# Small tracked reconnaissance robot

## Who needs it, and why
- Army reconnaissance sections need to look into buildings, up stairs and over walls before anyone goes in.
- The army buys development batches and issues them straight to troops, who look after them in the field.
- About 20 a year. A premium product: performance comes before price.

## Size and mass
- Fits a vehicle rack 800 mm long and 500 mm wide.
- On the move, no taller than 650 mm, flexible aerials apart.
- At most 30 kg.

## Moving
- At least 8 km/h on level ground.
- Climbs stairs with a 170 mm rise and a 290 mm going, with its payload.
- At least 30 mm of clearance between the tracks.

## Seeing
- Live pictures by radio, by day and by night.
- Looks all round without turning the vehicle.
- Lifts its view to at least 1 m above the floor, and puts it at least 400 mm ahead of the robot, to look over a ledge.

## Endurance
- Ten hours of watching, with short drives, on one charge.
- Batteries changed in the field with one hand tool.

## Payload
- 3 kg in all, of which up to 0.3 kg sits beside the cameras.
- Brackets already in service bolt to a straight row of ten 7 mm holes, 31 mm apart, on each side.

## Conditions and safety
- Rain, mud and dust.
- Landings at 3 g off steps and onto stones.
- A jerk of 500 N when it is lifted by one end.
- A stop control on the robot halts all motion, and the robot then holds its place on a stair.

# The design

**1. Two stair edges under the tracks at all times**

The stair's edges lie √(170² + 290²) = 336 mm apart. To rest on two of them always, the robot needs 672 mm of straight track. Plain tracks of that length on 188 mm wheels would make it 860 mm long, over the rack's 800.

I therefore set the axles 528 mm apart and put a tapered, tracked flipper on each side of the front axle. Laid forward, the flippers add 249 mm, so 777 mm bears. Raised, they leave a length of 768 mm over the rear handle. Rear flippers as well would cost mass that I don't have.

**2. Sharing out 500 mm of width**

The hull is 246 mm wide, the main tracks 66 mm each and the flipper tracks 46 mm. The flipper wheels' bosses end 249 mm from the middle; at 250 mm, tolerances could take the robot over the rack's width.

The hull is only about 77 mm high inside. The electronics need nearly all of the deck's underside ahead of the motors. Packs 58 mm high beneath them would leave 20 mm, and the contactor alone hangs 40 mm down. So each pack slides into a pod inside its track's loop, and the electronics hang under the deck, which takes their heat.

**3. Track drives at the rear, because the front axle is taken**

With its 3 kg payload I reckon on 37.6 kg, an estimate that leaves out the cables.

- Stairs: 37.6 × 9.81 × sin 30.4° = 187 N, or 7.8 N m at each wheel on the belt's 84 mm cord radius.
- Turning on the spot with a friction of 0.8: about 10 N m each, for seconds.

A 350 W motor gives 0.56 N m at 6000 rpm. Through a 7:1 gearhead and a 22:58 spur pair that is 0.56 × 18.5 × 0.92 = 9.5 N m continuous, with 20 N m at peak.

Motor, gears and wheel share one holder. It slides 13 mm forward to take the track and 6 mm back to tension it, so the gears stay in mesh. An O-ring seals the sliding face.

**4. One shaft for both flippers**

A separate drive for each flipper would add a motor, reducer and clutch, 1.5 kg. One 25 mm shaft of 7075 aluminium turns both.

Half the weight on the flippers' tips asks 184 N × 0.255 m = 47 N m. The motor gives 0.27 N m × 429 × 0.7 = 81 N m. A clutch slips at 100 N m. If one flipper takes all of that, the shaft's 22 mm end sees 48 MPa in shear before the keyway's notch. The position encoder reads the shaft itself, so a slip loses no angle.

**5. Landing on the rollers or on a stone**

The brief's 30 kg and 3 kg of payload make 33 kg. Half of that at 3 g is about 490 N, and it can come on one end roller. Each lower run rests on 32 rollers along a milled 7075 rail. With both of the rail's long members sharing, it sees 216 MPa, or 244 MPa at 37.6 kg. The roller's offset loads the nearer one more; how much has to be worked out before release.

A stone under the belly pushes with 970 N. Spread over a 20 mm patch, the plate formula gives about 430 MPa in the longest bay of a 2 mm 7075 sheet over three ribs, and about 490 MPa at the 37.6 kg I reckon on. The sheet yields at roughly 470 MPa. So the belly is 2.5 mm thick, which makes 490 × (2 / 2.5)² = 314 MPa for about 0.2 kg more. A stone right under one of the 7 × 12 mm ribs asks more of it: 1107 N × 230 mm / 4 / 168 mm³ = 379 MPa. Acetal runners carry the hull over stair edges.

**6. A mast that folds and also reaches**

A telescope that stows under 650 mm and lifts the lens to 1 m needs at least three tubes. It can't reach over a ledge, and mud gets on its sliding faces. Two links fall just short: 365 mm folded rearward, to stay clear of the aerial and charging socket on the tail, and 330 mm upright, to stay under 650 mm, would lift the lens to 990 mm.

Three links of 365, 280 and 240 mm lie in a Z on the deck, with the last one upright for driving. Stretched up, the lens stands at 180 + 365 + 280 + 240 + 47 + 68 = 1180 mm.

| Joint | Needs, stretched level | Motor gives | Reducer's rating |
|---|---|---|---|
| Shoulder, 160:1 | 40 N m | 56 N m | 52 N m |
| Elbow, 100:1 | 19 N m | 35 N m | 28 N m |

The fold carries less than the elbow and uses the same parts. Rubber cradles take the folded barrels' bumps into the deck and spare the reducers.

**7. No cable outside the mast**

Loose cables would snag on door frames. Two bundles run through the hollow joint shafts and a slip ring, so the head pans without end. The head carries a zoom camera and a thermal camera. A third camera in the nose is for driving.

**8. Ten hours, and a stop that holds**

Computer, radio, network switch, cameras with their encoder, and lamp take about 40 W. I budget 85 W on average, which leaves 45 W for the contactor, the drives and moving. Two packs hold 2 × 25.2 V × 17.5 Ah = 882 Wh.

The stop button opens the drives' contactor. Its second contact opens every drive's safe-torque-off input, which closes the brakes.

**Making twenty a year**

- Hull plates, pods, links and flipper arms: milled 6061 or 7075, without tooling. Inside corners suit the cutters. The pods' thin walls are cut in tiers.
- Nose cover and belly: laser-cut and rolled, with 16 mm inside bends.
- Large wheels and head shells: sintered PA12, which makes ribs, teeth and closed drums in one piece. The head's shells are painted to seal their pores.
- Tracks: natural rubber pressed over endless aramid bands. Windows and lugs must match the wheels, so moulds are worth their price. The windows flare outward to leave the mould.
- Axles, hubs and shafts: turned. Spur gears: hobbed and case-hardened.
- Bought: motors, reducers, brakes, clutch, bearings, seals, rollers, packs, cameras and electronics.

**Assembly and service**

1. Join deck and bulkhead, then bolt on the flipper drive, lined up by dowels.
2. Build the mast on the deck, thread its harness and close the joints.
3. Add the side plates, then push the flipper shaft in through the left plate's hole for the stub axle. It comes out the same way, once that stub axle is off.
4. Fit front hubs, rear drives, pods and roller rails, then the nose.
5. Hang the electronics, plug in the cables, and close the belly.
6. Run the holders forward, lay on the tracks and tension them. Fit the flippers and aerials last.

Joints that open for service get a foam gasket or a sealant that never sets. With its track slackened, each flipper comes off its shaft after one screw.

**Check against the brief**

- Length 800 mm: met, 768 mm with flippers raised.
- Width 500 mm: met, 2 × 249 = 498 mm. The other 2 mm are for tolerances and the flipper shaft's end play of 0.2 mm each way.
- Height on the move: met, 559 mm without aerials.
- Mass 30 kg: **missed**. The estimate is 34.6 kg without cables, about 15 % over. At least 4.6 kg plus the cables' mass must come out, first from the milled parts; what they can lose and still take 3 g has to be worked out.
- 8 km/h: met, 10.3 km/h at 24 V and about 9 at 21 V.
- Stairs: torque suffices before the tracks' own losses. Losses and grip are to be tested.
- Clearance: met, 37 mm under the runners.
- Pictures by day and night, all-round view: met.
- View 1 m up: met, 1180 mm. View 400 mm ahead: met, the mast's end reaches about 670 mm past the tracks.
- Ten hours: to be tested. New packs give 882 / 85 = 10.4 h at the budgeted 85 W, which leaves little for cold and ageing. If that runs out, the average draw must come down, as larger packs add mass.
- Battery change: to be tested. Each pack takes four screws and one 2.5 mm key, but at the lower front screw the key passes the flipper track's cleats by less than 1 mm, and the lid has to come out rear end first. If the gap proves too small, that screw must move down. Flippers stowed rearward would cover the pods, so the controller always stows them upright. If the packs go flat while the flippers lie rearward, the charging socket powers the robot to move them.
- Payload: met. The joint torques include the 0.3 kg, and both rails have the ten holes. The sensor box turns 1 mm from the yoke's cheeks and has no room for a mount, so the right cheek has two M3 threads, 48 mm apart, which their screws keep clean. With the 0.3 kg 50 mm out, on a bracket that bears 7 mm below the screws, 3 g pulls on the two with 8.8 N × 50 / 7 = 63 N, which is little for M3. There the payload pans but doesn't tilt.
- 3 g landings: to be tested. At 37.6 kg the belly sees about 314 MPa and a rib 379 MPa, against a yield of roughly 470 MPa. The roller rail's nearer member is still to be calculated.
- 500 N lift: met. The handle's legs see 250 N × 84 mm / 156 mm³ = 135 MPa at the screw holes, where 7075 yields at roughly 470 MPa.
- Rain, mud and dust: to be tested.
- Stop and hold: to be tested. Each track motor's brake must hold 7.8 / 18.5 = 0.42 N m, and the model doesn't specify its torque yet. The pan joint has no brake and relies on its gearing's friction; if it creeps, it needs one.
- Price: not costed.

Two more weak spots stay open. Pushed from outside, the elbow's and fold's brakes slip at 0.4 × 100 / 0.7 = 57 N m, which is the reducers' peak with no margin; they need a weaker brake that still holds the elbow's 19 N m. And the aerials must be unscrewed before the mast is laid flat: can your troops work with that?

The model that follows doesn't have the lighter parts yet, and its mass holds up its release. If 30 kg can't be reached, how much more could your troops accept?

design.py (build123d, millimetres) builds the pieces and their assembly, and ends with product, the parts list, where each made piece names the folder of its shop programs. Its other words: bodies: what moves as one, the first standing still; joins: how the copies of a body hold; joints: a tree, each at 0 in the pose drawn; couples: gears, screws, belts and cables; rolls: how it runs on the floor; cables: drawn only; order: each copy with the way it comes from, and how far; show: about six seconds of the product at work; along: threaded on before the wire is fixed; yearly: how many are made in a year; spec: the ratings, loads, sizes and flows of such a product; drives: what moves each axis; tools: tool points with their payload. Part 1 of 5:

FILE: design.py
"""Small tracked reconnaissance robot: two tracks, two flippers, a folding three-link mast and a pan and tilt camera head.

x runs to the robot's left, y to the rear, z up, from the floor under the front axle. Hull pieces use this frame.
Pieces on an axle use the axle's: X to the rear, Z outward from the robot's middle.
"""

from functools import cache
from math import acos, asin, atan2, cos, degrees, hypot, pi, radians, sin, sqrt, tan

from build123d import *


# ---------------------------------------------------------------- sizes

# Main axes
AXLE_Z, WHEELBASE = 94, 528
FLIPPER_SPAN, FLIPPER_LEAN = 255, 4.6
ARM_Z, SHOULDER_Y, LOWER_SPAN, UPPER_SPAN = 180, 113, 365, 280
MAST_X, MAST_HEIGHT, MAST_LEAN = -68, 240, 6
TILT_Y, TILT_Z = -55, 47

# Fits
SLIP, PRESS, BEARING_PRESS, GAP = 0.04, 0.02, 0.01, 0.1
LEAD = 0.5
PITCH = {2.5: 0.45, 3: 0.5, 4: 0.7, 5: 0.8, 6: 1.0, 8: 1.25, 12: 1.75}
CLEAR = {3: 3.4, 4: 4.5, 5: 5.5, 6: 6.6}
COUNTERBORE = {3: 6.5, 4: 8.0, 5: 9.5, 6: 11.0}
COUNTERSINK = {3: 6.72, 4: 8.96, 5: 11.2}  # ISO 10642
TAPPING_PILOT, CLINCH_HOLE, KEYWAY_R = 2.3, 4.2, 0.5
GASKET, GASKET_GAP = 2, 1.35  # closed-cell EPDM foam, squeezed by a third when its cover seats on metal

# Hull
HULL_HALF, PLATE, PLATE_POCKET = 123, 8, 6
INNER = HULL_HALF - PLATE
SKIN, SKIN_BEND = 1.5, 16
BELLY, BELLY_RIBS, RIB_W, RIB_H = 2.5, (164, 292, 420), 7, 12
RUNNER_Y, RUNNER_PITCH, RUNNER_SCREWS, RUNNER_W, RUNNER = 313, 58, 9, 10, 4
UNDER_SKIN, GASKET_INSET = SKIN + GASKET_GAP, SKIN + GASKET_GAP - GASKET
BELLY_Z, NOSE_Y, NOSE_TOP, TAIL_Y = 42, -70, 152, 598
BULKHEAD_Y, DECK_Y = 48, 56
BULKHEAD = DECK_Y - BULKHEAD_Y
SILL_END, SILL_TOP, SEAM = 64, 51.5, 0.4
DECK_Z, DECK, DECK_POCKET, DECK_RIM = 131, 10, 8, 4
DECK_UNDER = DECK_Z - DECK
NOSE_LINE = [(DECK_Y - SEAM / 2, BELLY_Z), (-42, BELLY_Z), (NOSE_Y, 64), (NOSE_Y, 128), (-32, NOSE_TOP), (DECK_Y, NOSE_TOP)]
BELLY_LINE = [(TAIL_Y, DECK_Z), (TAIL_Y, 64), (570, BELLY_Z), (DECK_Y + SEAM / 2, BELLY_Z)]
RAIL_TOP, RAIL_FROM, RAIL_TO, RAIL, RAIL_STEP = 169, 88, 430, 4, 156
RAIL_HOLE_D, RAIL_HOLE_Z, RAIL_HOLE_Y, RAIL_HOLE_PITCH, RAIL_HOLES = 7, 161, 113, 31, 10
RAIL_GROOVES, RAIL_GROOVE = (138, 149), 8.6
PLATE_POCKETS = [(60, 87), (101, 173), (187, 329), (343, 383), (521, 574)]
NOSE_POCKET_RIM, NOSE_POCKET_END, STUB_LAND = 11, 40, 74
SPANNER_POCKET = (407, 429, 64, 119)  # outside, round the tension screw's head
PLATE_POCKET_Z = (54, 119)
DECK_RIBS = [(DECK_Y, 76), (179, 191), (242, 250), (426, 434), (585, TAIL_Y - SKIN)]
GUARD, GUARD_TOP, GUARD_HALF_TOP, GUARD_HALF = 6, 104, 74, 92
GUARD_DENT, GUARD_DENT_PITCH = 28, 48
EYE_HALF, EYE_Y, EYE_Z, EYE_TOP, EYE_BACK = 25, -62, 148, 164, -8
EYE_GROOVE_PITCH, EYE_FIN_PITCH, EYE_FACE_HOLES = 8, 7, (28, 14)
LAMP_Y, LAMP_HALF = 12, 29
ANTENNA_X, ANTENNA_Y, ANTENNA_LEAN, ANTENNA_TURN = 103, 538, 6, 30
ANTENNA_KNEE, ANTENNA_SPRING, ANTENNA_WHIP = 30, 92, 450
ANTENNA_THREAD, ANTENNA_PIN, ANTENNA_PIN_AT, ANTENNA_LAND = DECK + 5, 2, 8.8, 10
HANDLE, HANDLE_HALF, HANDLE_FROM, HANDLE_END, GRIP = 12, 108, 555, 670, 4

# Tracks
BELT, CLEAT, CLEAT_FOOT, CLEAT_TOP, CLEAT_INSET, CLEAT_TAPER = 4, 8, 9, 4.6, 1, 2
GUIDE_LUG, LUG_HIGH, LUG_FOOT, LUG_TOP, LUG_PLAY = 5, 5, 13, 10, 1  # a lug is longer than the gap between two rollers
CORD, CORD_W, CORD_ROWS, NOSE_MARK = 1, 3, (-26.5, -14.5, -6.25, 6.25, 14.5, 26.5), 1.2
FLIPPER_CORD_W, FLIPPER_CORD_ROWS = 6, (-17.5, 0, 17.5)
WHEEL_R, WHEEL_TEETH, RIM, SPOKE = 82, 26, 3, 2.5
TRACK_IN, TRACK_OUT, TRACK_CLEATS = 126, 192, 39
TRACK_MID = (TRACK_IN + TRACK_OUT) / 2
TRACK_SLOTS, TRACK_WINDOW, WINDOW_FLARE = (-19, -10, 10, 19), 8, 0.9
FLIPPER_WHEEL_R, TIP_R = 80, 27
FLIPPER_MID, FLIPPER_WIDTH, FLIPPER_CLEATS, FLIPPER_TOOTH_ROW = 218, 46, 22, 9
FLIPPER_GROOVES, FLIPPER_GROOVE = (-16, 16), (1.6, 0.5)  # wide, deep
FLIPPER_TAPER = degrees(asin((FLIPPER_WHEEL_R - TIP_R) / FLIPPER_SPAN))
WHEEL_IN, WHEEL_OUT, WHEEL_SEAT = 132, 191, 201
ROLLER_D, ROLLER_W, ROLLER_GAP = 22, 10, 0.5
LUG_ROWS = (TRACK_IN, WHEEL_IN + ROLLER_W + LUG_PLAY)
ROAD_Y, ROAD_ROLLERS, ROAD_PITCH = 258, 16, 26
ROAD_Z = AXLE_Z - WHEEL_R + ROLLER_D / 2
ROAD_IN, ROAD_OUT, ROAD_HALF, ROAD_DEPTH = WHEEL_IN + ROLLER_W + ROLLER_GAP, 179.5, 201, 10
ROAD_RUNG, ROAD_STILE, ROAD_END_STILE = 9, 7, 5
STRUT_OFFSET, STRUT = 3 * ROAD_PITCH, 8

# Battery pods
POD_Y, POD_Z, POD_L, POD_H, POD_DEPTH, POD_WALL, POD_END = 242, 100, 306, 64, 56, 2, 10
POD_SIDE, POD_WINDOW = 3, (22, 134, 20)  # the long walls; a window in the back: from, to, half its height
POD_FACE = HULL_HALF + POD_DEPTH
LID, LID_RIM, LID_RIB, LID_RIBS, LID_RIB_PITCH, LID_RIB_W = 2, 6.5, 2.5, 15, 19, 9
LID_INSIDE = POD_FACE + GASKET_GAP + LID_RIM
POD_DIMPLES, POD_DIMPLE_PITCH = (-101, -36, 36, 101), 10.5
POD_LEAD_D, PACK_PLUG, PACK_PLUG_Y, PACK_PADS = 22, 17, -10, (-110, 110)
PACK_PLAY, PACK_END_PLAY, PACK_SEAT, PACK_LEAD = 0.2, 1.5, 6, 2

# Front axle
SHAFT_D, SHAFT_END_D, SHAFT_SHOULDER, SHAFT_END = 25, 22, 200, 238
JOURNAL_D, JOURNAL_FROM = SHAFT_D - 0.08, INNER - 1.6
STUB_D, STUB_SPIGOT, STUB_FLANGE, STUB_END, STUB_CIRCLE = 40, 44, 129, 191, 60
HUB_D, HUB_IN, HUB_FLANGE, HUB_OUT, HUB_CIRCLE = 70, 131, 139, 197, 80
HUB_BEARINGS, HUB_BEARING = (133, 174), (40, 62, 12)  # 6908
CLIP_Z, CLIP = HUB_BEARINGS[1] + HUB_BEARING[2] + GAP, 1.75  # DIN 471, 40
BUSH_D, BUSH, STUB_SEAL = 28, 20, (25, 32, 4)

# Flippers
ARM = 10
ARM_IN, ARM_OUT = FLIPPER_MID - ARM / 2, FLIPPER_MID + ARM / 2
ARM_CIRCLE, ARM_BORE, ARM_END = 56, 44, FLIPPER_SPAN - 26
ARM_EDGE, ARM_WINDOW_EDGE, ARM_WINDOWS = 76, 53, [(90, 138), (147, 176)]
STILE_SLOTS, STILE_SLOT = [(97, 126), (130, 159), (173, 206)], (59, 72)  # behind the roller strips
FLIPPER_ROLLERS, FLIPPER_ROLLER_FIRST, FLIPPER_ROLLER_PITCH = 6, 77, 25.5
STRIP, STRIP_FROM, STRIP_TO, STRIP_BOLT_LINE = 7, 54, 75, 59
OUTER_BEARINGS, OUTER_BEARING = (226, 233), (40, 52, 7)  # 6808
OUTER_IN, OUTER_OUT, OUTER_BOSS, OUTER_SPOKES, OUTER_SLEEVE = 224, 240, 249, 20, 56
CARRIER_W, CARRIER_TAIL, CARRIER_BOLTS, CARRIER_BOSS = 18, 58, (-38, -50), 30
CARRIER_SLACK, CARRIER_JACK = 10, 25  # the tip goes 10 in to take the track, and 3 out to tension it
IDLER_HALF, IDLER_IN, TIP_BEARING = 22, 6, (8, 22, 7)  # 608
TIP_HALF, TIP_SPACER = IDLER_IN + TIP_BEARING[2], 1
END_KEY, END_KEY_Z = (6, 6, 28), 219  # DIN 6885
CLUTCH_KEY, CLUTCH_KEY_Z = (8, 7, 28), 54  # DIN 6885

# Flipper drive
FLIP_MODULE, FLIP_TEETH, FLIP_PINION, FLIP_RATIO = 1, 73, 17, 100
FLIP_CENTRES = FLIP_MODULE * (FLIP_TEETH + FLIP_PINION) / 2
CASE_OUTLINE = [(BULKHEAD_Y, -47, 3), (BULKHEAD_Y, 54, 3), (20, 54, 20), (-30, 44, 20), (-65, 22, 10), (-65, -22, 10), (-35, -47, 15)]
CASE_PLATE, CASE_IN, CASE_WEB, CASE_OUT = -33, -29, -16, -7
FLIP_GEAR_Z, FLIP_GEAR_W = -27, 8
FLIP_MOTOR_L, FLIP_MOTOR_SHAFT, FLIP_KEY = 68, 8, (2, 2, 8)  # DIN 6885
FLIP_FLANGE, FLIP_OUTPUT, CLUTCH_END, FLIP_ENCODER_Z, FLIP_ENCODER_D = 5, 29, 75, 84, 42
COLLAR, COLLAR_D, BUSH_FLANGE = 12, 40, 1.5
COLLAR_Z = INNER - BUSH_FLANGE - COLLAR - 2 * GAP

# Track drive
DRIVE_MODULE, DRIVE_TEETH, DRIVE_PINION = 1.25, 58, 22
DRIVE_CENTRES = DRIVE_MODULE * (DRIVE_TEETH + DRIVE_PINION) / 2
HOLDER_OUT, HOLDER_NOSE = 131, -104
HOLDER_SLACK, HOLDER_TAKE_UP = 13, 6  # forward it gives 26 of slack, where the lugs need 16 to pass a wheel
GEAR_Z, GEAR_W, HOUSING_FLOOR, HOUSING_OUT, HOUSING_BOSS = 132, 12, 147.5, 151, 180
HOUSING_R, HOUSING_CIRCLE, HOUSING_LUG, REAR_WEB, REAR_RIBS = 43, 92, 11, HOUSING_OUT + 2, 8
HOUSING_FOOT_D, HOUSING_FOOT = 14, 4
REAR_BEARINGS, REAR_BEARING, REAR_SEAL = (147.5, 163), (20, 42, 12), (32, 42, 4)  # 6004
REAR_SHOULDER = REAR_BEARINGS[1] + REAR_BEARING[2]
REAR_END_D, REAR_FLANGE, REAR_FACE, REAR_CIRCLE, REAR_FLUTES = 18, 192, 202, 49, 16
REAR_KEY, REAR_KEY_Z, GEAR_KEY, GEAR_KEY_Z = (6, 6, 20), 185.2, (6, 6, 14), 140  # DIN 6885
GEARMOTOR_D, GEARMOTOR_SHAFT, GEARMOTOR_PILOT = 52, 12, 32
GEARHEAD_L, TRACK_MOTOR_D, TRACK_MOTOR_L, TRACK_BRAKE_L = 38, 66, 48, 20
PINION_KEY = (4, 4, 12)  # DIN 6885
HOLDER_RING, RING_GROOVE = (70, 2.5), (58, 3.5, 1.9)  # O-ring: bore, cord; its oval groove: across, wide, deep
BLOCK_X, BLOCK_W, BLOCK, JACK_Z = -126, 10, 12, 127

# Mast joints: shoulder, elbow and fold share motor, brake and drive
BARREL_R, BARREL, PAD = 38, 62, 4
REDUCER_D, REDUCER_CIRCLE, REDUCER_SEAT, WAVE_Z = 70, 62, 8, -4  # strain wave size 20
REDUCER_L, JOINT_RATIO, SHOULDER_REDUCER_L, SHOULDER_RATIO = 22, 100, 38, 160
OUTPUT_D, OUTPUT_CIRCLE, OUTPUT_PILOT, OUTPUT_PROUD, OUTPUT_BORE = 52, 40, 24, 2, 12
OUTPUT_Z, SHOULDER_OUTPUT_Z = (REDUCER_SEAT - long - OUTPUT_PROUD for long in (REDUCER_L, SHOULDER_REDUCER_L))
REDUCER_ROOM = REDUCER_D + 2
STATOR_D, STATOR_Z, CAVITY_D, CAVITY_Z = 50, 16, 64, 32
BAY_IN, BAY_OUT, BAY_RIB, BAY_Z = 53, 72, 8, 19
SHIELD_OUT, SHIELD_CIRCLE, WALL_BEARING_Z, ROTOR_BEARING = 38.5, 57, REDUCER_SEAT + 1, (15, 24, 5)  # 6802
BEARING_SLIDE, END_FLOAT = 0.02, 0.3
ROTOR_FLAT, LEAD_RADIUS, LEAD_HOLE, MOTOR_LEAD, BRAKE_LEAD = 6.7, 24, 5.5, 130, 270
BRAKE_D, BRAKE_L, BRAKE_CIRCLE, ENCODER_Z, ROTOR_CLIP_Z, ROTOR_CLIP = 41, 14, 35, 53, 54.5, (14.3, 18.7, 1)  # DIN 471, 15
DRIVER_Z, SOCKET_Z, SOCKET_R = 56, 61.5, 16
ROTOR_BORE, WAVE_CLIP_Z, WAVE_RECESS = 11, -1.5, 23  # the recess takes the opened circlip's lugs
ROTOR_FLATS = [(WAVE_Z, REDUCER_SEAT - 2), (SHIELD_OUT + 2, DRIVER_Z + 2)]
CAP, CAP_WEB, CAP_CIRCLE, CAP_SPOKE, CAP_RECESS = 4, 2, 70, 4, 0.7
DUCT_D, DUCT_Z, DUCT_SLOPE, DUCT_SPOT_D, DUCT_SPOT = 8, 49, 20, 12, 9.5
LOWER_X, PEDESTAL_X = 40, -11
PEDESTAL_FACE = LOWER_X - OUTPUT_PROUD
UPPER_X, FLOOR, OUTPUT_ROOM, COVER, COVER_CIRCLE = -17, 5, 62, 2, 69
LOWER_BEAM, LOWER_HALF, LOWER_RIBS = (12, 58), 21, (43, 182.5, 322)
UPPER_BEAM, UPPER_HALF, UPPER_RIBS = (10, PEDESTAL_FACE - UPPER_X), 27, (43, 145)
LINK_WALL, LINK_RIB, LINK_DUCT = 2, 8, 14
BASE_Z, BASE_X, BASE_Y, NECK_HALF, NECK_DUCT, MAST_SOCKET = DECK_Z + 6, (-100, 66), (63, 194), 26, 10, 12
CRADLE, CRADLE_HALF, CRADLE_SQUEEZE, FOLD_CRADLE_X = 20, 22, 0.3, 14

# Mast
MAST_HALF, TUBE, TUBE_WALL, TUBE_FROM, TUBE_TO, SPIGOT = 31, 60, 2, 44, 165, 18
SPIGOT_W = TUBE - 2 * TUBE_WALL - 0.2
FOOT_FLOOR, FOOT_POCKET, FOOT_CIRCLE, SPIGOT_ROOM = 5, 50, 56, 48
FOOT_LEDGE, FOOT_WAY, FOOT_WAY_Z = 27, 38, 15  # the harness' way from the pocket up into the spigot
PAN_FLANGE, PAN_D, PAN_L, PAN_SQUARE = 4, 52, 42, 52
PAN_SEAT = MAST_HEIGHT - PAN_FLANGE
SCALLOP, SCALLOP_Z, PAN_SEAM = 9, (205, 230), (1.5, 0.4)  # the seam: wide, deep
PANEL, PANEL_W, PANEL_L, PANEL_TOP = 2, 52, 114, 161

# Head
MINI_OUTPUT, MINI_CIRCLE, MINI_PILOT, MINI_BORE = 36, 27, 16, 8
YOKE_HALF, YOKE_LOW, YOKE_TOP, YOKE_DEPTH, YOKE_LEAD_Z = 45, 1, 13, 29, 7
CHEEK, CHEEK_WALL, CHEEK_FRONT, CHEEK_BACK, CHEEK_TOP, CHEEK_ROOF = 8, 2.5, -80, 7, 82, 90
CHEEK_FACE = YOKE_HALF + CHEEK
CHEEK_SCREWS = [(y, z) for y in (-46, -4) for z in (22, 72)]
CHEEK_COVER, CHEEK_RECESS, CHEEK_FACET = 3, 1.7, 1.5
BOX_HALF, BOX_FRONT, BOX_TOP, BOX_LOW, BOX_WALL = 44, -58, 36, -51, 3
CHIN_Y, CHIN_SLOPE = -38, 45  # tilted fully down, the box's chin passes the mast's corners
WINDOW_Z, WINDOW_W, WINDOW_H, HOOD_FRONT = -8, 58, 56, -70
TILT_D, TILT_CIRCLE, PIVOT_FLANGE, TILT_SLEEVE = 46, 55, 6, 28
PIVOT_SEAL, PIVOT_SEAL_Z, HEAD_GASKET, HEAD_GASKET_GAP = (35, 42, 4), 6.5, 1, 0.8
CAMERA_Z, CAMERA_R, CAMERA_FRONT, CAMERA_FACE = 68, 31.5, -70, -84

# Electronics under the deck: middle x, y; size along x, y; height; screws
MODULES = {"Flipper drive": (-65, 125, 45, 66, 18, 2), "Network switch": (70, 125, 50, 62, 14, 2), "Computer": (-55, 208, 96, 84, 28, 4),
           "Radio": (58, 201, 84, 72, 20, 2), "Track drive": (84, 375, 44, 88, 22, 2), "Contactor": (84, 295, 44, 62, 40, 2), "Brake resistor": (-84, 295, 28, 46, 14, 2)}
VIDEO = (28, 40, 12, 2)  # the encoder in the sensor box
HEAT_PAD_L, HEAT_PAD_W, HEAT_PAD_Z = 20, 6, 5  # on the encoder's side
BOARD_Y, BOARD_W, BOARD_L, BOARD, BOARD_INSET = 340, 112, 164, 1.6, 5
PLUGS = {"Left pack": (27, -75), "Right pack": (-27, -75), "Charge": (0, -75), "Contactor in": (44, -27), "Contactor out": (38, -11), "Brake resistor": (-44, -12),
         "Left track": (27, 23), "Right track": (-27, 23), "Mast": (9, 17), "Flipper": (-9, 17), "Coil": (46, 42), "Head": (-46, 46),
         "Computer": (-39, 75), "Lamp": (-29, 76), "Main": (-17, 76), "Stop": (-3, 76), "Enable": (11, 76), "Switch": (26, 76), "Radio": (38, 75)}  # x, y from the board's middle
PACK_FUSES, TRACK_FUSES = [(34, -59), (-34, -59)], [(34, 7), (-34, 7)]
EAR, EAR_T = 8, 3
STOP_AT, MAIN_SWITCH_AT, CHARGE_AT = (0, 556), (-48, 556), (48, 556)

# ---------------------------------------------------------------- frames and places


def frame(origin, z_dir, x_dir=None):
    return Location(Plane(origin, x_dir=x_dir, z_dir=z_dir))


def across(x, y, z, way=1):
    """A frame whose Z runs across the robot and whose X points to the rear."""
    return frame((x, y, z), (way, 0, 0), (0, 1, 0))


def flanks(y, z):
    """A frame for each side, left first, with Y up and Z outward."""
    return [frame((0, y, z), (way, 0, 0), (0, way, 0)) for way in (1, -1)]


def ring(d, count, z, start=0):
    return [Rot(0, 0, start + 360 * k / count) * Pos(d / 2, 0, z) for k in range(count)]


def each(frames, places):
    return [outer * inner for outer in frames for inner in places]


def stack(frames, heights):
    return each(frames, [Pos(0, 0, z) for z in heights])


def row(count, pitch):
    return [(k - (count - 1) / 2) * pitch for k in range(count)]


def on_skin(line, side, along, x):
    """A place on the outside of a bent skin: on that side of its line, so far along it."""
    a, b = Vector(x, *line[side]), Vector(x, *line[side + 1])
    way = (b - a).normalized()
    return frame(a + way * along, (0, -way.Z, way.Y), (1, 0, 0))


OVER = Rot(180, 0, 0)
SIDES = [across(0, 0, AXLE_Z, way) for way in (1, -1)]
REARS = each(SIDES, [Pos(WHEELBASE, 0, 0)])
FLIPPERS = [frame((0, 0, AXLE_Z), (way, 0, 0), (0, sin(radians(FLIPPER_LEAN)), cos(radians(FLIPPER_LEAN)))) for way in (1, -1)]
TIPS = each(FLIPPERS, [Pos(FLIPPER_SPAN, 0, FLIPPER_MID)])
EDGES = [Pos(0, 0, FLIPPER_MID) * turn * Rot(0, 0, -FLIPPER_TAPER) for turn in (Rot(0, 0, 0), OVER)]
ROADS, PODS = flanks(ROAD_Y, ROAD_Z), flanks(POD_Y, POD_Z)
STRUTS = each(ROADS, [Pos(x, 0, 0) for x in (-STRUT_OFFSET, STRUT_OFFSET)])
PINION = Pos(-DRIVE_CENTRES, 0, 0) * Rot(0, 0, 180 / DRIVE_PINION)
FLIP_MOTOR = Pos(-FLIP_CENTRES, 0, 0)
ELBOW_Y = SHOULDER_Y + LOWER_SPAN
FOLD_Y = ELBOW_Y - UPPER_SPAN
LOWER, UPPER = across(LOWER_X, SHOULDER_Y, ARM_Z), across(UPPER_X, FOLD_Y, ARM_Z)
PEDESTAL = across(PEDESTAL_X, SHOULDER_Y, ARM_Z)
FAR_BARREL = Pos(LOWER_SPAN, 0, 0) * Rot(0, 0, 180)
JOINTS = [LOWER, LOWER * FAR_BARREL, UPPER]
OUTPUTS = [LOWER, LOWER * FAR_BARREL, UPPER * Rot(0, 0, MAST_LEAN)]
MAST = Pos(MAST_X, FOLD_Y, ARM_Z) * Rot(MAST_LEAN, 0, 0)
YOKE = MAST * Pos(0, 0, MAST_HEIGHT)
HEAD = YOKE * Pos(0, TILT_Y, TILT_Z) * Rot(-MAST_LEAN, 0, 0)
PIVOT = across(0, TILT_Y, TILT_Z)
SPACER = UPPER_X + OUTPUT_Z - MAST_X - MAST_HALF
CRADLES = [across(LOWER_X + BARREL / 2, ELBOW_Y, ARM_Z), across(FOLD_CRADLE_X, FOLD_Y, ARM_Z)]
ANTENNAS = [Pos(way * ANTENNA_X, ANTENNA_Y, DECK_Z) * Rot(0, 0, turn) for way, turn in ((1, ANTENNA_TURN), (-1, 180 - ANTENNA_TURN))]
ANTENNA_BEND = Pos(0, 0, ANTENNA_KNEE) * Rot(0, -ANTENNA_LEAN, 0)

# Screws: each place is the face that the head bears on, with Z out of the work.
EDGE_X = HULL_HALF - (PLATE - GASKET) / 2
NOSE_SPOTS = [(0, 30), (0, 64), (2, 21), (2, 42), (3, 24), (4, 20), (4, 54)]
BELLY_SPOTS = [(0, 26), (0, 46)]
CROSS_SPOTS = (40, -40)
NOSE_SCREWS = [on_skin(NOSE_LINE, *spot, x) for x in (EDGE_X, -EDGE_X) for spot in NOSE_SPOTS]
CROSS_Y = (BULKHEAD_Y + GASKET + DECK_Y) / 2
NOSE_END_SCREWS = [at for x in CROSS_SPOTS for at in (Pos(x, CROSS_Y, NOSE_TOP), Pos(x, CROSS_Y, BELLY_Z) * OVER)]
SILL_SCREWS = [Pos(x, (DECK_Y + SILL_END) / 2, BELLY_Z) * OVER for x in CROSS_SPOTS]
BELLY_SCREWS = [on_skin(BELLY_LINE, *spot, x) for x in (EDGE_X, -EDGE_X) for spot in BELLY_SPOTS]
RUNNERS = [Pos(x, RUNNER_Y, BELLY_Z) * OVER for x in (EDGE_X, -EDGE_X)]
RUNNER_HOLES = [Pos(0, y, 0) for y in row(RUNNER_SCREWS, RUNNER_PITCH)]
BELLY_PROUD = BELLY - SKIN
RIBS = [Pos(0, y, BELLY_Z + SKIN) for y in BELLY_RIBS]
RIB_SCREWS = [across(way * HULL_HALF, 0, RIB_H / 2, way) for way in (1, -1)]
TAIL_SCREWS = [on_skin(BELLY_LINE, 0, (DECK - GASKET) / 2, x) for x in CROSS_SPOTS]
DECK_EDGE_SCREWS = [across(way * HULL_HALF, (a + b) / 2, DECK_Z - DECK / 2, way) for way in (1, -1) for a, b in DECK_RIBS]
BULKHEAD_EDGE_SCREWS = [across(way * HULL_HALF, (BULKHEAD_Y + DECK_Y) / 2, z, way) for way in (1, -1) for z in (56, 98, 140)]
BULKHEAD_DOWELS = [across(way * HULL_HALF, (BULKHEAD_Y + DECK_Y) / 2, z, way) for way in (1, -1) for z in (70, 126)]
BULKHEAD_SCREWS = [frame((x, BULKHEAD_Y, DECK_Z - DECK / 2), (0, -1, 0)) for x in (60, -60)]
GUARD_HOLES = [on_skin(NOSE_LINE, side, along, way * x) for way in (1, -1) for side, along, x in ((2, 32, 67), (1, 18, 78))]
EYE_HOLES = [Pos(x, -16, NOSE_TOP - SKIN) * OVER for x in (12, -12)]
LAMP_HOLES = [Pos(x, LAMP_Y, NOSE_TOP - SKIN) * OVER for x in (20, -20)]
HANDLE_SCREWS = [Pos(x, HANDLE_FROM + y, DECK_Z + HANDLE) for x in (HANDLE_HALF, -HANDLE_HALF) for y in (7, 25)]
BREATHER = frame((0, TAIL_Y + BELLY_PROUD, 100), (0, 1, 0))
POD_SCREWS = [Pos(x, y, INNER) * OVER for x in row(2, POD_L - POD_END) for y in (-16, 10)]
LID_SCREWS = [Pos(x, y, LID_INSIDE + LID) for x in row(2, POD_L - POD_END + POD_WALL) for y in (-20, 20)]
STRUT_SCREWS = [Pos(0, y, INNER) * OVER for y in (27, 40)]
ROAD_SCREWS = [frame((0, -ROAD_DEPTH / 2, z), (0, -1, 0)) for z in (155, 167)]
ROAD_STUDS = each([Pos(0, 0, ROAD_OUT), Pos(0, 0, ROAD_IN) * OVER], [Pos(x, 0, 0) for x in row(ROAD_ROLLERS, ROAD_PITCH)])
STUB_SCREWS = ring(STUB_CIRCLE, 6, STUB_FLANGE)
WHEEL_SCREWS = ring(HUB_CIRCLE, 6, WHEEL_SEAT)
ARM_SCREWS = ring(ARM_CIRCLE, 6, ARM_OUT, 30)
STRIP_STUDS = [(FLIPPER_ROLLER_FIRST + k * FLIPPER_ROLLER_PITCH, FLIPPER_WHEEL_R - ROLLER_D / 2) for k in range(FLIPPER_ROLLERS)]
STRIP_BOLTS = [(FLIPPER_ROLLER_FIRST + k * FLIPPER_ROLLER_PITCH, STRIP_BOLT_LINE) for k in (0.5, 3.5)]
STRIP_FACE = ARM / 2 + STRIP
FLIPPER_STUDS = each(EDGES, [Pos(x, y, way * STRIP_FACE) * turn for way, turn in ((1, Rot(0, 0, 0)), (-1, OVER)) for x, y in STRIP_STUDS])
STRIP_HOLES = [Pos(at.position) for at in each(EDGES, [Pos(x, y, 0) for x, y in STRIP_BOLTS])]
IDLER_ENDS = [Rot(0, 0, 0), OVER]
TIP_JACK = frame((-CARRIER_TAIL - CARRIER_JACK, 0, -1.5), (-1, 0, 0), (0, 1, 0))
HOLDER_SCREWS = [Pos(x, way * y, HOLDER_OUT) for x, y in ((-92, 38), (54, 20)) for way in (1, -1)]
GEARMOTOR_SCREWS = each([Pos(-DRIVE_CENTRES, 0, 0)], ring(42, 4, HOLDER_OUT, 45))
HOUSING_SCREWS = [Rot(0, 0, turn) * Pos(HOUSING_CIRCLE / 2, 0, HOLDER_OUT + 12.5) for turn in (55, 130, -130, -55)]
HOUSING_DOWELS = ring(HOUSING_CIRCLE, 2, HOLDER_OUT, 90)
BLOCK_SCREWS = [Pos(BLOCK_X, y, HULL_HALF + BLOCK) for y in (-11, 11)]
JACK_SCREW = frame((BLOCK_X + BLOCK_W / 2 + 3.5, 0, JACK_Z), (-1, 0, 0), (0, 1, 0))
REAR_SCREWS = ring(REAR_CIRCLE, 8, REAR_FACE - 4, 22.5)
CASE_SCREWS = [frame(((CASE_IN + CASE_OUT) / 2, DECK_Y, z), (0, 1, 0)) for z in (57, 141)]
CASE_FOOT_DOWELS = [frame(((CASE_IN + CASE_OUT) / 2, DECK_Y, z), (0, 1, 0)) for z in (66, 130)]
CASE_PLATE_SCREWS = [Pos(x, way * y, CASE_PLATE) * OVER for x, y in ((42, 20), (-38, 32)) for way in (1, -1)]
CASE_DOWELS = [Pos(x, y, CASE_PLATE) for x, y in ((22, -41), (-22, 38))]
FLIP_MOTOR_SCREWS = each([FLIP_MOTOR], ring(30, 3, CASE_IN, 60))
FLIP_REDUCER_SCREWS = ring(82, 6, FLIP_FLANGE, 30)
CLUTCH_SCREWS = ring(56, 6, FLIP_OUTPUT + 8, 30)
READ_HEAD_SCREWS = [frame((FLIP_ENCODER_Z + 4, BULKHEAD_Y - 6, AXLE_Z + z), (0, -1, 0)) for z in (-14, 14)]
BASE_SCREWS = [Pos(x, y, BASE_Z) for x in (-90, -28, 54) for y in (70, 185)]
PEDESTAL_SCREWS = [Pos(x, SHOULDER_Y + y, DECK_Z) * OVER for x in (-3, 30) for y in (-21, 21)]
NECK_X = (PEDESTAL_X + LOWER_X + SHOULDER_OUTPUT_Z - FLOOR) / 2
OUTPUT_FACES = [at * Pos(0, 0, z) for at, z in zip(OUTPUTS, (SHOULDER_OUTPUT_Z, OUTPUT_Z, OUTPUT_Z))]
REDUCER_SCREWS, SHOULDER_REDUCER_SCREWS = (each(ring(REDUCER_CIRCLE, 12, REDUCER_SEAT - long + 3, 15), [OVER]) for long in (REDUCER_L, SHOULDER_REDUCER_L))
OUTPUT_SCREWS = each(ring(OUTPUT_CIRCLE, 10, -FLOOR), [OVER])
FOLD_SCREWS = each(ring(OUTPUT_CIRCLE, 10, OUTPUT_Z - SPACER - FOOT_FLOOR), [OVER])
SHIELD_SCREWS = ring(SHIELD_CIRCLE, 3, DRIVER_Z + BOARD, 90)
BRAKE_SCREWS = ring(BRAKE_CIRCLE, 3, SHIELD_OUT + BRAKE_L, 60)
MOTOR_LEAD_AT = Rot(0, 0, MOTOR_LEAD) * Pos(LEAD_RADIUS, 0, SHIELD_OUT - 2)
CAP_SCREWS = ring(CAP_CIRCLE, 6, BARREL + CAP, 30)
LOWER_COVER_SCREWS = [Pos(x, y, LOWER_BEAM[1] + COVER) for x in LOWER_RIBS for y in (-15, 15)]
UPPER_COVER_SCREWS = each([*(Pos(x, y, 0) for x in UPPER_RIBS for y in (-20, 20)), *each([Pos(UPPER_SPAN, 0, 0)], ring(COVER_CIRCLE, 3, 0))], [Pos(0, 0, UPPER_BEAM[0] - COVER) * OVER])
PEDESTAL_COVER_SCREWS = each(ring(COVER_CIRCLE, 3, -COVER, 90), [OVER])
FOOT_COVER_SCREWS = each([across(0, 0, 0, -1)], ring(FOOT_CIRCLE, 4, MAST_HALF + COVER, 45))
TUBE_SCREWS = [frame((x, way * TUBE / 2, z), (0, way, 0)) for z in (TUBE_FROM + SPIGOT / 2, TUBE_TO - SPIGOT / 2) for way in (1, -1) for x in (-13, 13)]
PAN_SCREWS = [Pos(x, y, MAST_HEIGHT) for x in row(2, PAN_SQUARE) for y in row(2, PAN_SQUARE)]
SLIP_RING_SCREWS = each(ring(19, 2, PAN_SEAT - PAN_L - 2), [OVER])
YOKE_SCREWS = ring(MINI_CIRCLE, 4, YOKE_TOP - 5, 45)
CHEEK_FOOT_SCREWS = [across(way * (YOKE_HALF + CHEEK_WALL), y, (YOKE_LOW + YOKE_TOP) / 2 + 0.5, way) for way in (1, -1) for y in (-12, -22)]
CHEEK_PIVOT_SCREWS = each([across(0, TILT_Y, TILT_Z, way) for way in (1, -1)], ring(MINI_CIRCLE, 4, YOKE_HALF + CHEEK_WALL, 45))
CHEEK_COVER_SCREWS = [across(way * (CHEEK_FACE + CHEEK_COVER - CHEEK_RECESS), y, z, way) for way in (1, -1) for y, z in CHEEK_SCREWS]
MOUNT_SCREWS = [across(-CHEEK_FACE - CHEEK_COVER, y, 73, -1) for y in (-70, -22)]  # for the payload beside the cameras
TILT_SCREWS = each([across(0, 0, 0)], ring(TILT_CIRCLE, 4, BOX_HALF, 45))
HOOD_SCREWS = [frame((x, BOX_FRONT - 5, z), (0, -1, 0)) for x in (-36, 36) for z in (14, -31)]
THERMAL_SCREWS = [frame((x, -49, WINDOW_Z), (0, -1, 0)) for x in (-26, 26)]
CAMERA_POD_SCREWS = [frame((x, -34, 27), (0, -1, 0)) for x in (-15, 15)]
CAMERA_AXIS = frame((0, 0, CAMERA_Z), (0, -1, 0), (1, 0, 0))
VISOR_SCREWS = each([CAMERA_AXIS], ring(49, 4, -CAMERA_FRONT + 6, 45))
ZOOM_SCREWS = each([CAMERA_AXIS], ring(48, 2, -CAMERA_FRONT - 7))
VALVE = frame((BOX_HALF - 4, -42, BOX_LOW + 6), (1, 0, -1), (0, 1, 0))


def module_places(name):
    x, y = MODULES[name][:2]
    return [Pos(way * x, y, DECK_UNDER) * OVER for way in ((1, -1) if name == "Track drive" else (1,))]


def module_holes(wide, long, high, screws):
    return [Pos(x, y, EAR_T) for x in (row(2, wide - EAR) if screws == 4 else [0]) for y in row(2, long - EAR)]


def module_sockets(wide, long, high, screws):
    return [Pos(x, y, high) for y in row(2, long - 3 * EAR - 2)[::-1] for x in row(int(wide // 14), 14)]


MODULE_SCREWS = [at for name in MODULES for at in each(module_places(name), module_holes(*MODULES[name][2:]))]
VIDEO_AT = frame((-16.5, 22, 0), (0, -1, 0), (1, 0, 0))
VIDEO_SCREWS = each([VIDEO_AT], module_holes(*VIDEO))
HEAT_PAD_AT = VIDEO_AT * across(VIDEO[0] / 2, 0, HEAT_PAD_Z)
BOARD_AT = Pos(0, BOARD_Y, DECK_UNDER) * OVER
BOARD_HOLES = [Pos(x, y, BOARD) for x in row(2, BOARD_W - 2 * BOARD_INSET) for y in row(2, BOARD_L - 2 * BOARD_INSET)]

# ---------------------------------------------------------------- features

CUT = Mode.SUBTRACT


def outline(points):
    """A sketch through (u, v), or (u, v, corner radius)."""
    turn = sum(a[0] * b[1] - a[1] * b[0] for a, b in zip(points, [*points[1:], points[0]]))
    with BuildSketch() as sketch:
        Polygon(*[p[:2] for p in points[:: 1 if turn > 0 else -1]], align=None)
        for p in points:
            if len(p) > 2:
                fillet(sketch.vertices().sort_by_distance((*p[:2], 0))[0], p[2])
    return sketch.sketch


def panel(u0, u1, v0, v1, r=0):
    return outline([(u, v, r) if r else (u, v) for u, v in ((u0, v0), (u1, v0), (u1, v1), (u0, v1))])


def disc(d, u=0, v=0):
    with BuildSketch() as sketch, Locations((u, v)):
        Circle(d / 2)
    return sketch.sketch


def slot(length, width, u=0, v=0, turn=0):
    with BuildSketch() as sketch, Locations((u, v)):
        SlotOverall(length, width, rotation=turn)
    return sketch.sketch


def loop(r0, r1, span):
    """The outline round two wheels, the first at the origin and the second along X."""
    angle = acos((r0 - r1) / span)
    u, v = cos(angle), sin(angle)
    with BuildSketch() as sketch:
        with BuildLine():
            ThreePointArc((span + r1 * u, -r1 * v), (span + r1, 0), (span + r1 * u, r1 * v))
            Line((span + r1 * u, r1 * v), (r0 * u, r0 * v))
            ThreePointArc((r0 * u, r0 * v), (-r0, 0), (r0 * u, -r0 * v))
            Line((r0 * u, -r0 * v), (span + r1 * u, -r1 * v))
        make_face()
    return sketch.sketch


def motor_way(wide):
    """An oval round the track motor's travel, in the rear axle's frame."""
    return slot(wide + HOLDER_SLACK + HOLDER_TAKE_UP, wide, (HOLDER_TAKE_UP - HOLDER_SLACK) / 2 - DRIVE_CENTRES)


def blended(sketch, r):
    """A sketch with all its corners rounded."""
    with BuildSketch() as smooth:
        add(sketch)
        fillet([v for v in smooth.vertices() if is_corner(smooth.sketch, v)], r)
    return smooth.sketch


def is_corner(sketch, vertex):
    one, other = [edge.tangent_at(end) for edge in sketch.edges() for end in (0, 1) if (edge.position_at(end) - Vector(vertex)).length < 0.001]
    return one.cross(other).length > 0.01


def prism(sketch, start, end, mode=Mode.ADD, plane=Plane.XY, at=None):
    """Extrudes a sketch, or several, from start to end along the plane's normal; at: a pattern of places."""
    faces = [face for one in (sketch if isinstance(sketch, list) else [sketch]) for face in one.faces()]
    solids = [Solid.extrude(plane.offset(start).location * face, plane.z_dir * (end - start)) for face in faces]
    with Locations(*(at or [Pos()])):
        add(solids, mode=mode)


def turned(profile, mode=Mode.ADD, at=None):
    """Revolves (diameter, z), or (diameter, z, chamfer), about Z; at: a pattern of places."""
    points = [Vector(p[0] / 2, 0, p[1]) for p in profile]
    corners = []
    for k, (p, here) in enumerate(zip(profile, points)):
        beside = (points[k - 1], points[(k + 1) % len(points)])
        corners += [here + (other - here).normalized() * p[2] for other in beside] if len(p) > 2 else [here]
    solid = Solid.revolve(Face(Wire.make_polygon(corners)), 360, Axis.Z)
    with Locations(*(at or [Pos()])):
        add(solid, mode=mode)


def sleeve(bore, outside, z0, z1, edge=0):
    end = (edge,) if edge else ()
    inside = end if bore else ()
    turned([(bore, z0, *inside), (outside, z0, *end), (outside, z1, *end), (bore, z1, *inside)])


def drilled(at, d, depth, under=0):
    turned([(0, -under), (d, -under), (d, -under - depth), (0, -under - depth)], CUT, at)


def tapped(at, d, depth, under=0):
    """A blind metric thread that starts so far under each place, with its core hole and the drill's point."""
    core, end = d - PITCH[d], -under - depth
    floor = end - 2 * PITCH[d]
    turned([(0, -under), (d, -under), (d, end), (core, end), (core, floor), (0, floor - core / 2 * tan(radians(20)))], CUT, at)


def dowelled(at, under):
    """A blind hole, reamed to hold half of a dowel 4 x 16."""
    d, floor = 4 - PRESS, -under - 9
    turned([(0, -under), (d, -under), (d, floor), (0, floor - d / 2 * tan(radians(20)))], CUT, at)


def cleared(at, d, depth):
    drilled(at, CLEAR[d], depth)


def counterbored(at, d, depth, above):
    turned([(0, above), (COUNTERBORE[d], above), (COUNTERBORE[d], 0), (CLEAR[d], 0), (CLEAR[d], -depth), (0, -depth)], CUT, at)


def countersunk(at, d, depth):
    turned([(0, 0), (COUNTERSINK[d], 0), (CLEAR[d], (CLEAR[d] - COUNTERSINK[d]) / 2), (CLEAR[d], -depth), (0, -depth)], CUT, at)


def seat(at, d, depth):
    """A bore with a lead-in, down from each place."""
    turned([(0, 0), (d + 2 * LEAD, 0), (d, -LEAD), (d, -depth), (0, -depth)], CUT, at)


def keyway_top(bore, key):
    return bore / 2 + key[1] * 0.4 + 0.4


def hub_keyway(bore, key, z0, z1, r=0):
    prism(panel(0, keyway_top(bore, key), -key[0] / 2 - PRESS, key[0] / 2 + PRESS, r), z0, z1, CUT)


def key_place(shaft, key, z):
    """On the floor of a shaft's keyway, which faces X."""
    return frame((shaft / 2 - key[1] * 0.6, 0, z), (1, 0, 0), (0, 0, 1))


def shaft_keyway(at, key):
    prism(slot(key[2] + GAP, key[0]), 0, key[1], CUT, at=at)


def shifted(line, by):
    """A skin's line moved inward."""
    ways = [(Vector(*b) - Vector(*a)).normalized() for a, b in zip(line, line[1:])]
    inward = [Vector(w.Y, -w.X) for w in ways]
    moves = [inward[0], *((a + b) / (1 + a.dot(b)) for a, b in zip(inward, inward[1:])), inward[-1]]
    return [(y + m.X * by, z + m.Y * by) for (y, z), m in zip(line, moves)]


def bent(line, by):
    """The same with the radius of its bends."""
    points = shifted(line, by)
    return [points[0], *((*p, SKIN_BEND + SKIN - by) for p in points[1:-1]), points[-1]]


def skin(line, outer, inner):
    return outline(bent(line, outer) + bent(line, inner)[::-1])


def gear_outline(module, teeth):
    """Involute teeth of 20 degrees, the first on X."""
    pitch = module * teeth / 2
    base, tip, root = pitch * cos(radians(20)), pitch + module, pitch - 1.25 * module
    involute = lambda r: tan(acos(base / r)) - acos(base / r)
    half = lambda r: (pi / 2 - 0.05) / teeth + involute(pitch) - involute(max(r, base))
    low = max(base, root)
    with BuildSketch() as sketch:
        with BuildLine():
            edges = []
            for k in range(teeth):
                middle = 2 * pi * k / teeth
                spot = lambda r, way, turn=0: (r * cos(middle + turn + way * half(r)), r * sin(middle + turn + way * half(r)))
                for way in (-1, 1):
                    edges.append(Edge.make_three_point_arc(spot(low, way), spot((low + tip) / 2, way), spot(tip, way)))
                    if low > root:
                        edges.append(Edge.make_line(spot(root, way), spot(low, way)))
                edges.append(Edge.make_three_point_arc(spot(tip, -1), spot(tip, 0), spot(tip, 1)))
                edges.append(Edge.make_line(spot(root, 1), spot(root, -1, 2 * pi / teeth)))
            add(edges)
        make_face()
    return sketch.sketch


# ---------------------------------------------------------------- hull


def side_outline(inset):
    top = [(RAIL_FROM - 2, NOSE_TOP - inset, 5), (RAIL_FROM - 2, RAIL_TOP, 4), (RAIL_TO, RAIL_TOP, 6), (RAIL_TO + 20, DECK_Z + 4, 9), (TAIL_Y - inset, DECK_Z + 4, 3)]
    return outline([*bent(NOSE_LINE, inset)[1:-1], *top, *bent(BELLY_LINE, inset)[1:-1]])


@cache
def make_left_side_plate():
    """The left wall of the hull, with the payload rail on top. The covers seat on its edge; their gasket lies in a rebate inside the screws."""
    with BuildPart() as plate:
        prism(side_outline(UNDER_SKIN), INNER, INNER + GASKET, plane=Plane.YZ)
        prism(side_outline(SKIN), INNER + GASKET, HULL_HALF, plane=Plane.YZ)
        pockets = [panel(a, b, *PLATE_POCKET_Z, 9) for a, b in PLATE_POCKETS]
        grooves = [slot(RAIL_TO - RAIL_FROM - 16, RAIL_GROOVE, (RAIL_FROM + RAIL_TO) / 2, z) for z in RAIL_GROOVES]
        prism(pockets + grooves, INNER, INNER + PLATE_POCKET, CUT, Plane.YZ)
        corners = [(y, z, 7) for y, z in shifted(NOSE_LINE, NOSE_POCKET_RIM)[1:-1]]
        nose = outline([(NOSE_POCKET_END, AXLE_Z + 20), (0, AXLE_Z), (-24, BELLY_Z + NOSE_POCKET_RIM), *corners, (NOSE_POCKET_END, NOSE_TOP - NOSE_POCKET_RIM)])
        prism(blended(nose - disc(STUB_LAND, 0, AXLE_Z), 4.5), INNER, INNER + PLATE_POCKET, CUT, Plane.YZ)
        prism(panel(*SPANNER_POCKET, 4.5), HULL_HALF - PLATE_POCKET, HULL_HALF, CUT, Plane.YZ)
        prism(panel(0, TAIL_Y, RAIL_STEP, RAIL_TOP), INNER, HULL_HALF - RAIL, CUT, Plane.YZ)
        rail_holes = [disc(RAIL_HOLE_D, RAIL_HOLE_Y + k * RAIL_HOLE_PITCH, RAIL_HOLE_Z) for k in range(RAIL_HOLES)]
        prism([disc(POD_LEAD_D, POD_Y, POD_Z + PACK_PLUG_Y), *rail_holes], INNER, HULL_HALF, CUT, Plane.YZ)
        prism(motor_way(GEARMOTOR_D + 2), INNER, HULL_HALF, CUT, at=REARS[:1])
        groove = motor_way(RING_GROOVE[0] + 2 * RING_GROOVE[1]) - motor_way(RING_GROOVE[0])
        prism(groove, HULL_HALF - RING_GROOVE[2], HULL_HALF, CUT, at=REARS[:1])
        seat([SIDES[0] * Pos(0, 0, HULL_HALF)], STUB_SPIGOT, PLATE)
        countersunk(DECK_EDGE_SCREWS[:5] + BULKHEAD_EDGE_SCREWS[:3] + each(RIBS, RIB_SCREWS[:1]), 4, PLATE)
        drilled(BULKHEAD_DOWELS[:2], 4 + PRESS, PLATE)
        cleared(each(PODS[:1], POD_SCREWS) + each(STRUTS[:2], STRUT_SCREWS), 5, PLATE)
        drilled(each(SIDES[:1], STUB_SCREWS), 5, PLATE, STUB_FLANGE - HULL_HALF)
        drilled(each(REARS[:1], HOLDER_SCREWS), 5, PLATE, HOLDER_OUT - HULL_HALF)
        drilled(each(REARS[:1], BLOCK_SCREWS), 4, PLATE, BLOCK)
        tapped(NOSE_SCREWS[:7] + BELLY_SCREWS[:2], 3, 6.5, SKIN)
        tapped(each(RUNNERS[:1], RUNNER_HOLES), 3, 7.5, SKIN)
    return plate.part


def make_right_side_plate():
    with BuildPart() as plate:
        add(mirror(make_left_side_plate(), Plane.YZ, mode=Mode.PRIVATE))
    return plate.part


def make_bulkhead():
    """Takes the flippers' torque; its dowels line the gear case up with both side plates. Nose cover and belly meet on its sill, each with a gasket in a rebate."""
    low, high, front, back = BELLY_Z + SKIN, NOSE_TOP - SKIN, BULKHEAD_Y + GASKET, SILL_END - GASKET
    section = [(front, low), (back, low), (back, low + GASKET_GAP), (SILL_END, low + GASKET_GAP), (SILL_END, SILL_TOP), (DECK_Y, SILL_TOP), (DECK_Y, high),
               (front, high), (front, high - GASKET_GAP), (BULKHEAD_Y, high - GASKET_GAP), (BULKHEAD_Y, low + GASKET_GAP), (front, low + GASKET_GAP)]
    with BuildPart() as wall:
        prism(outline(section), -INNER, INNER, plane=Plane.YZ)
        windows = [panel(a, b, SILL_TOP + 1, 116, 9) for a, b in ((-100, -28), (-8, 80))]
        prism([panel(a, b, DECK_Z + 1, high - 5, 4.5) for a, b in ((-100, -46), (-8, 34), (46, 100))], -DECK_Y + 2, -BULKHEAD_Y, CUT, Plane.XZ)
        prism(windows, -DECK_Y, -BULKHEAD_Y, CUT, Plane.XZ)
        cleared(BULKHEAD_SCREWS, 4, BULKHEAD)
        cleared(CASE_SCREWS, 6, BULKHEAD)
        drilled(CASE_FOOT_DOWELS, 4 + PRESS, BULKHEAD)
        dowelled(BULKHEAD_DOWELS, PLATE)
        drilled(READ_HEAD_SCREWS, 3, BULKHEAD, 6)
        tapped(BULKHEAD_EDGE_SCREWS, 4, 10.5, PLATE)
        tapped(NOSE_END_SCREWS + SILL_SCREWS, 3, 5.5, SKIN)
    return wall.part

def make_deck():
    """Carries mast and handle above, and the electronics below, whose heat it takes through its bosses. The antennas' nuts stand free under its solid corners."""
    boards = MODULE_SCREWS + each([BOARD_AT], BOARD_HOLES)
    with BuildPart() as deck:
        prism(panel(-INNER, INNER, DECK_Y, TAIL_Y - SKIN), DECK_UNDER, DECK_Z)
        prism(panel(-INNER, INNER, TAIL_Y - UNDER_SKIN, TAIL_Y), DECK_UNDER, DECK_UNDER + GASKET, CUT)
        bays = [panel(-INNER + DECK_RIM, INNER - DECK_RIM, a[1], b[0], 7) for a, b in zip(DECK_RIBS, DECK_RIBS[1:-1])]
        land_x, land_y = ANTENNA_X - ANTENNA_LAND, ANTENNA_Y - ANTENNA_LAND
        half = [(INNER - DECK_RIM, DECK_RIBS[-2][1], 7), (INNER - DECK_RIM, land_y, 7), (land_x, land_y, 9), (land_x, DECK_RIBS[-1][0], 7)]
        bays.append(outline(half + [(-x, y, r) for x, y, r in half[::-1]]))
        prism(bays, DECK_UNDER, DECK_UNDER + DECK_POCKET, CUT)
        prism([disc(8, at.position.X, at.position.Y) for at in boards], DECK_UNDER, DECK_Z)
        prism(slot(MODULES["Brake resistor"][3], MODULES["Brake resistor"][2], turn=90), -DECK, 0, at=module_places("Brake resistor"))
        holes = [disc(MAST_SOCKET + 8, NECK_X, SHOULDER_Y), disc(16.2, *STOP_AT), disc(12.2, *MAIN_SWITCH_AT), disc(12.2, *CHARGE_AT)]
        prism(holes, DECK_UNDER, DECK_Z, CUT)
        drilled(ANTENNAS, 12.2, DECK)
        drilled(each(ANTENNAS, [Pos(ANTENNA_PIN_AT, 0, 0)]), ANTENNA_PIN + GAP, 4)
        drilled(BASE_SCREWS, 5, DECK, BASE_Z - DECK_Z)
        drilled(HANDLE_SCREWS, 5, DECK, HANDLE)
        tapped([Pos(at.position.X, at.position.Y, DECK_UNDER) * OVER for at in boards], 3, 7)
        tapped(DECK_EDGE_SCREWS, 4, 10.5, PLATE)
        tapped(BULKHEAD_SCREWS, 4, 9.5, BULKHEAD)
        tapped(TAIL_SCREWS, 3, 5.5, SKIN)
    return deck.part


def make_nose_cover():
    with BuildPart() as cover:
        prism(skin(NOSE_LINE, 0, SKIN), -HULL_HALF, HULL_HALF, plane=Plane.YZ)
        cleared(NOSE_SCREWS + NOSE_END_SCREWS + EYE_HOLES + LAMP_HOLES, 3, SKIN)
        drilled(GUARD_HOLES, CLINCH_HOLE, SKIN)
        drilled([Pos(0, y, NOSE_TOP) for y in (-16, LAMP_Y)], 7, SKIN)
    return cover.part


def make_belly():
    """The service cover under the hull, which rises into the tail."""
    with BuildPart() as cover:
        prism(skin(BELLY_LINE, -BELLY_PROUD, SKIN), -HULL_HALF, HULL_HALF, plane=Plane.YZ)
        cleared(stack(BELLY_SCREWS + SILL_SCREWS + TAIL_SCREWS + each(RUNNERS, RUNNER_HOLES), [BELLY_PROUD]), 3, BELLY)
        drilled([BREATHER], 12.2, BELLY)
    return cover.part


@cache
def make_belly_rib():
    """Backs the belly from side plate to side plate."""
    with BuildPart() as rib:
        prism(panel(-INNER, INNER, -RIB_W / 2, RIB_W / 2), 0, RIB_H)
        tapped(RIB_SCREWS, 4, 10.5, PLATE)
    return rib.part


@cache
def make_runner():
    """Under each side plate: slides over a stair's edge, and keeps it off the belly and its screws."""
    end = RUNNER_HOLES[-1].position.Y + 16
    with BuildPart() as runner:
        prism(outline([(-end, 0), (end, 0), (end, 1), (end - 10, RUNNER), (10 - end, RUNNER), (-end, 1)]), -RUNNER_W / 2, RUNNER_W / 2, plane=Plane.YZ)
        countersunk(stack(RUNNER_HOLES, [RUNNER]), 3, RUNNER)
    return runner.part


def make_handle():
    """Its legs lie on the deck's solid corners, beside the side plates."""
    inner, outer = HANDLE_HALF - HANDLE / 2, HANDLE_HALF + HANDLE / 2
    half = [(outer, HANDLE_END, 15 + HANDLE), (outer, HANDLE_FROM, 3), (inner, HANDLE_FROM, 3), (inner, HANDLE_END - HANDLE, 15)]
    with BuildPart() as handle:
        prism(outline(half + [(-x, y, r) for x, y, r in half[::-1]]), DECK_Z, DECK_Z + HANDLE)
        cleared(HANDLE_SCREWS, 5, HANDLE)
    return handle.part


def make_nose_guard():
    line = [(NOSE_LINE[1][0] - 7, BELLY_Z + 5.5), NOSE_LINE[2], (NOSE_Y, GUARD_TOP)]
    face = [(-GUARD_HALF_TOP, GUARD_TOP, 6), (-GUARD_HALF, 62, 10), (-GUARD_HALF, 30), (GUARD_HALF, 30), (GUARD_HALF, 62, 10), (GUARD_HALF_TOP, GUARD_TOP, 6)]
    with BuildPart() as dents:
        prism(skin(line, -GUARD - 1, -GUARD + 1.5), -GUARD_HALF, GUARD_HALF, plane=Plane.YZ)
        prism([panel(x - GUARD_DENT / 2, x + GUARD_DENT / 2, 30, 89, 5) for x in row(3, GUARD_DENT_PITCH)], 0, 100, Mode.INTERSECT, Plane.XZ)
    with BuildPart() as guard:
        outer = bent(line, -GUARD)
        prism(outline([*outer[:2], (NOSE_Y - GUARD, GUARD_TOP - 4), (NOSE_Y - 2, GUARD_TOP), *bent(line, 0)[::-1]]), -GUARD_HALF, GUARD_HALF, plane=Plane.YZ)
        prism(outline(face), 0, 100, Mode.INTERSECT, Plane.XZ)
        add(dents.part, mode=CUT)
        counterbored(each(GUARD_HOLES, [Pos(0, 0, 4)]), 3, 4, GUARD)
    return guard.part


def make_camera_block():
    """The finned housing of the driving camera, seated on the nose's upper bend."""
    front = frame((0, EYE_Y, EYE_Z), (0, -1, 0))
    with BuildPart() as block:
        prism(outline([(EYE_Y, 120), (EYE_Y, EYE_TOP - 5), (-45, EYE_TOP), (EYE_BACK, EYE_TOP), (EYE_BACK, 120)]), -EYE_HALF, EYE_HALF, plane=Plane.YZ)
        prism(outline(bent(NOSE_LINE, 0)), -EYE_HALF, EYE_HALF, CUT, Plane.YZ)
        prism([panel(x - 1.7, x + 1.7, EYE_Y, EYE_BACK) for x in row(5, EYE_GROOVE_PITCH)], EYE_TOP - 3, EYE_TOP, CUT)
        fins = [slot(17, 3.4, EYE_Y, EYE_Z + z) for z in row(3, EYE_FIN_PITCH)]
        for way in (1, -1):
            prism(fins, way * (EYE_HALF - 7), way * EYE_HALF, CUT, Plane.YZ)
        turned([(0, 0), (12.1, 0), (12.1, -14), (0, -14 - 6.05 * tan(radians(31)))], CUT, [front])
        drilled([Pos(x, 0, z) * front for x in row(2, EYE_FACE_HOLES[0]) for z in row(2, EYE_FACE_HOLES[1])], 2.5, 3)
        prism(slot(44, 7, 0, -34, 90), 130, 157, CUT)
        tapped(EYE_HOLES, 3, 7.5, SKIN)
    return block.part


# ---------------------------------------------------------------- battery pods and road rollers


@cache
def make_battery_case():
    """The pack slides in with play at both ends, so that it can't jam; only the last few millimetres centre it. The side plate closes the windows in its back."""
    with BuildPart() as case:
        prism(panel(-POD_L / 2, POD_L / 2, -POD_H / 2, POD_H / 2, 3), HULL_HALF, POD_FACE)
        prism(battery_room(), HULL_HALF + POD_WALL + PACK_SEAT, POD_FACE, CUT)
        prism(battery_room(0, PACK_END_PLAY - PACK_PLAY), HULL_HALF + POD_WALL, POD_FACE, CUT)
        windows = [panel(way * POD_WINDOW[0], way * POD_WINDOW[1], -POD_WINDOW[2], POD_WINDOW[2], 9) for way in (1, -1)]
        prism([disc(POD_LEAD_D, 0, PACK_PLUG_Y), *windows], HULL_HALF, POD_FACE, CUT)
        dimples = [frame((x, POD_H / 2, HULL_HALF + 37 + z), (0, 1, 0)) for x in POD_DIMPLES for z in row(3, POD_DIMPLE_PITCH)]
        drilled(dimples, 7, 1)
        tapped(POD_SCREWS, 5, 10.5, PLATE)
        tapped(LID_SCREWS, 4, 7.5, LID_INSIDE + LID - POD_FACE)
    return case.part


def battery_room(play=0, ends=0):
    u, v = POD_L / 2 - POD_END - play - ends, POD_H / 2 - POD_SIDE - play
    return panel(-u, u, -v, v, 9 - play)


@cache
def make_battery_gasket():
    """Runs inside the lid's screws."""
    with BuildPart() as gasket:
        prism(battery_room(-POD_SIDE, POD_SIDE - POD_WALL), 0, GASKET)
        prism(battery_room(), 0, GASKET, CUT)
    return gasket.part


@cache
def make_battery_pad():
    """Holds the pack in its socket."""
    with BuildPart() as pad:
        prism(panel(-10, 10, -18, 18, 3), -GASKET, 0)
    return pad.part
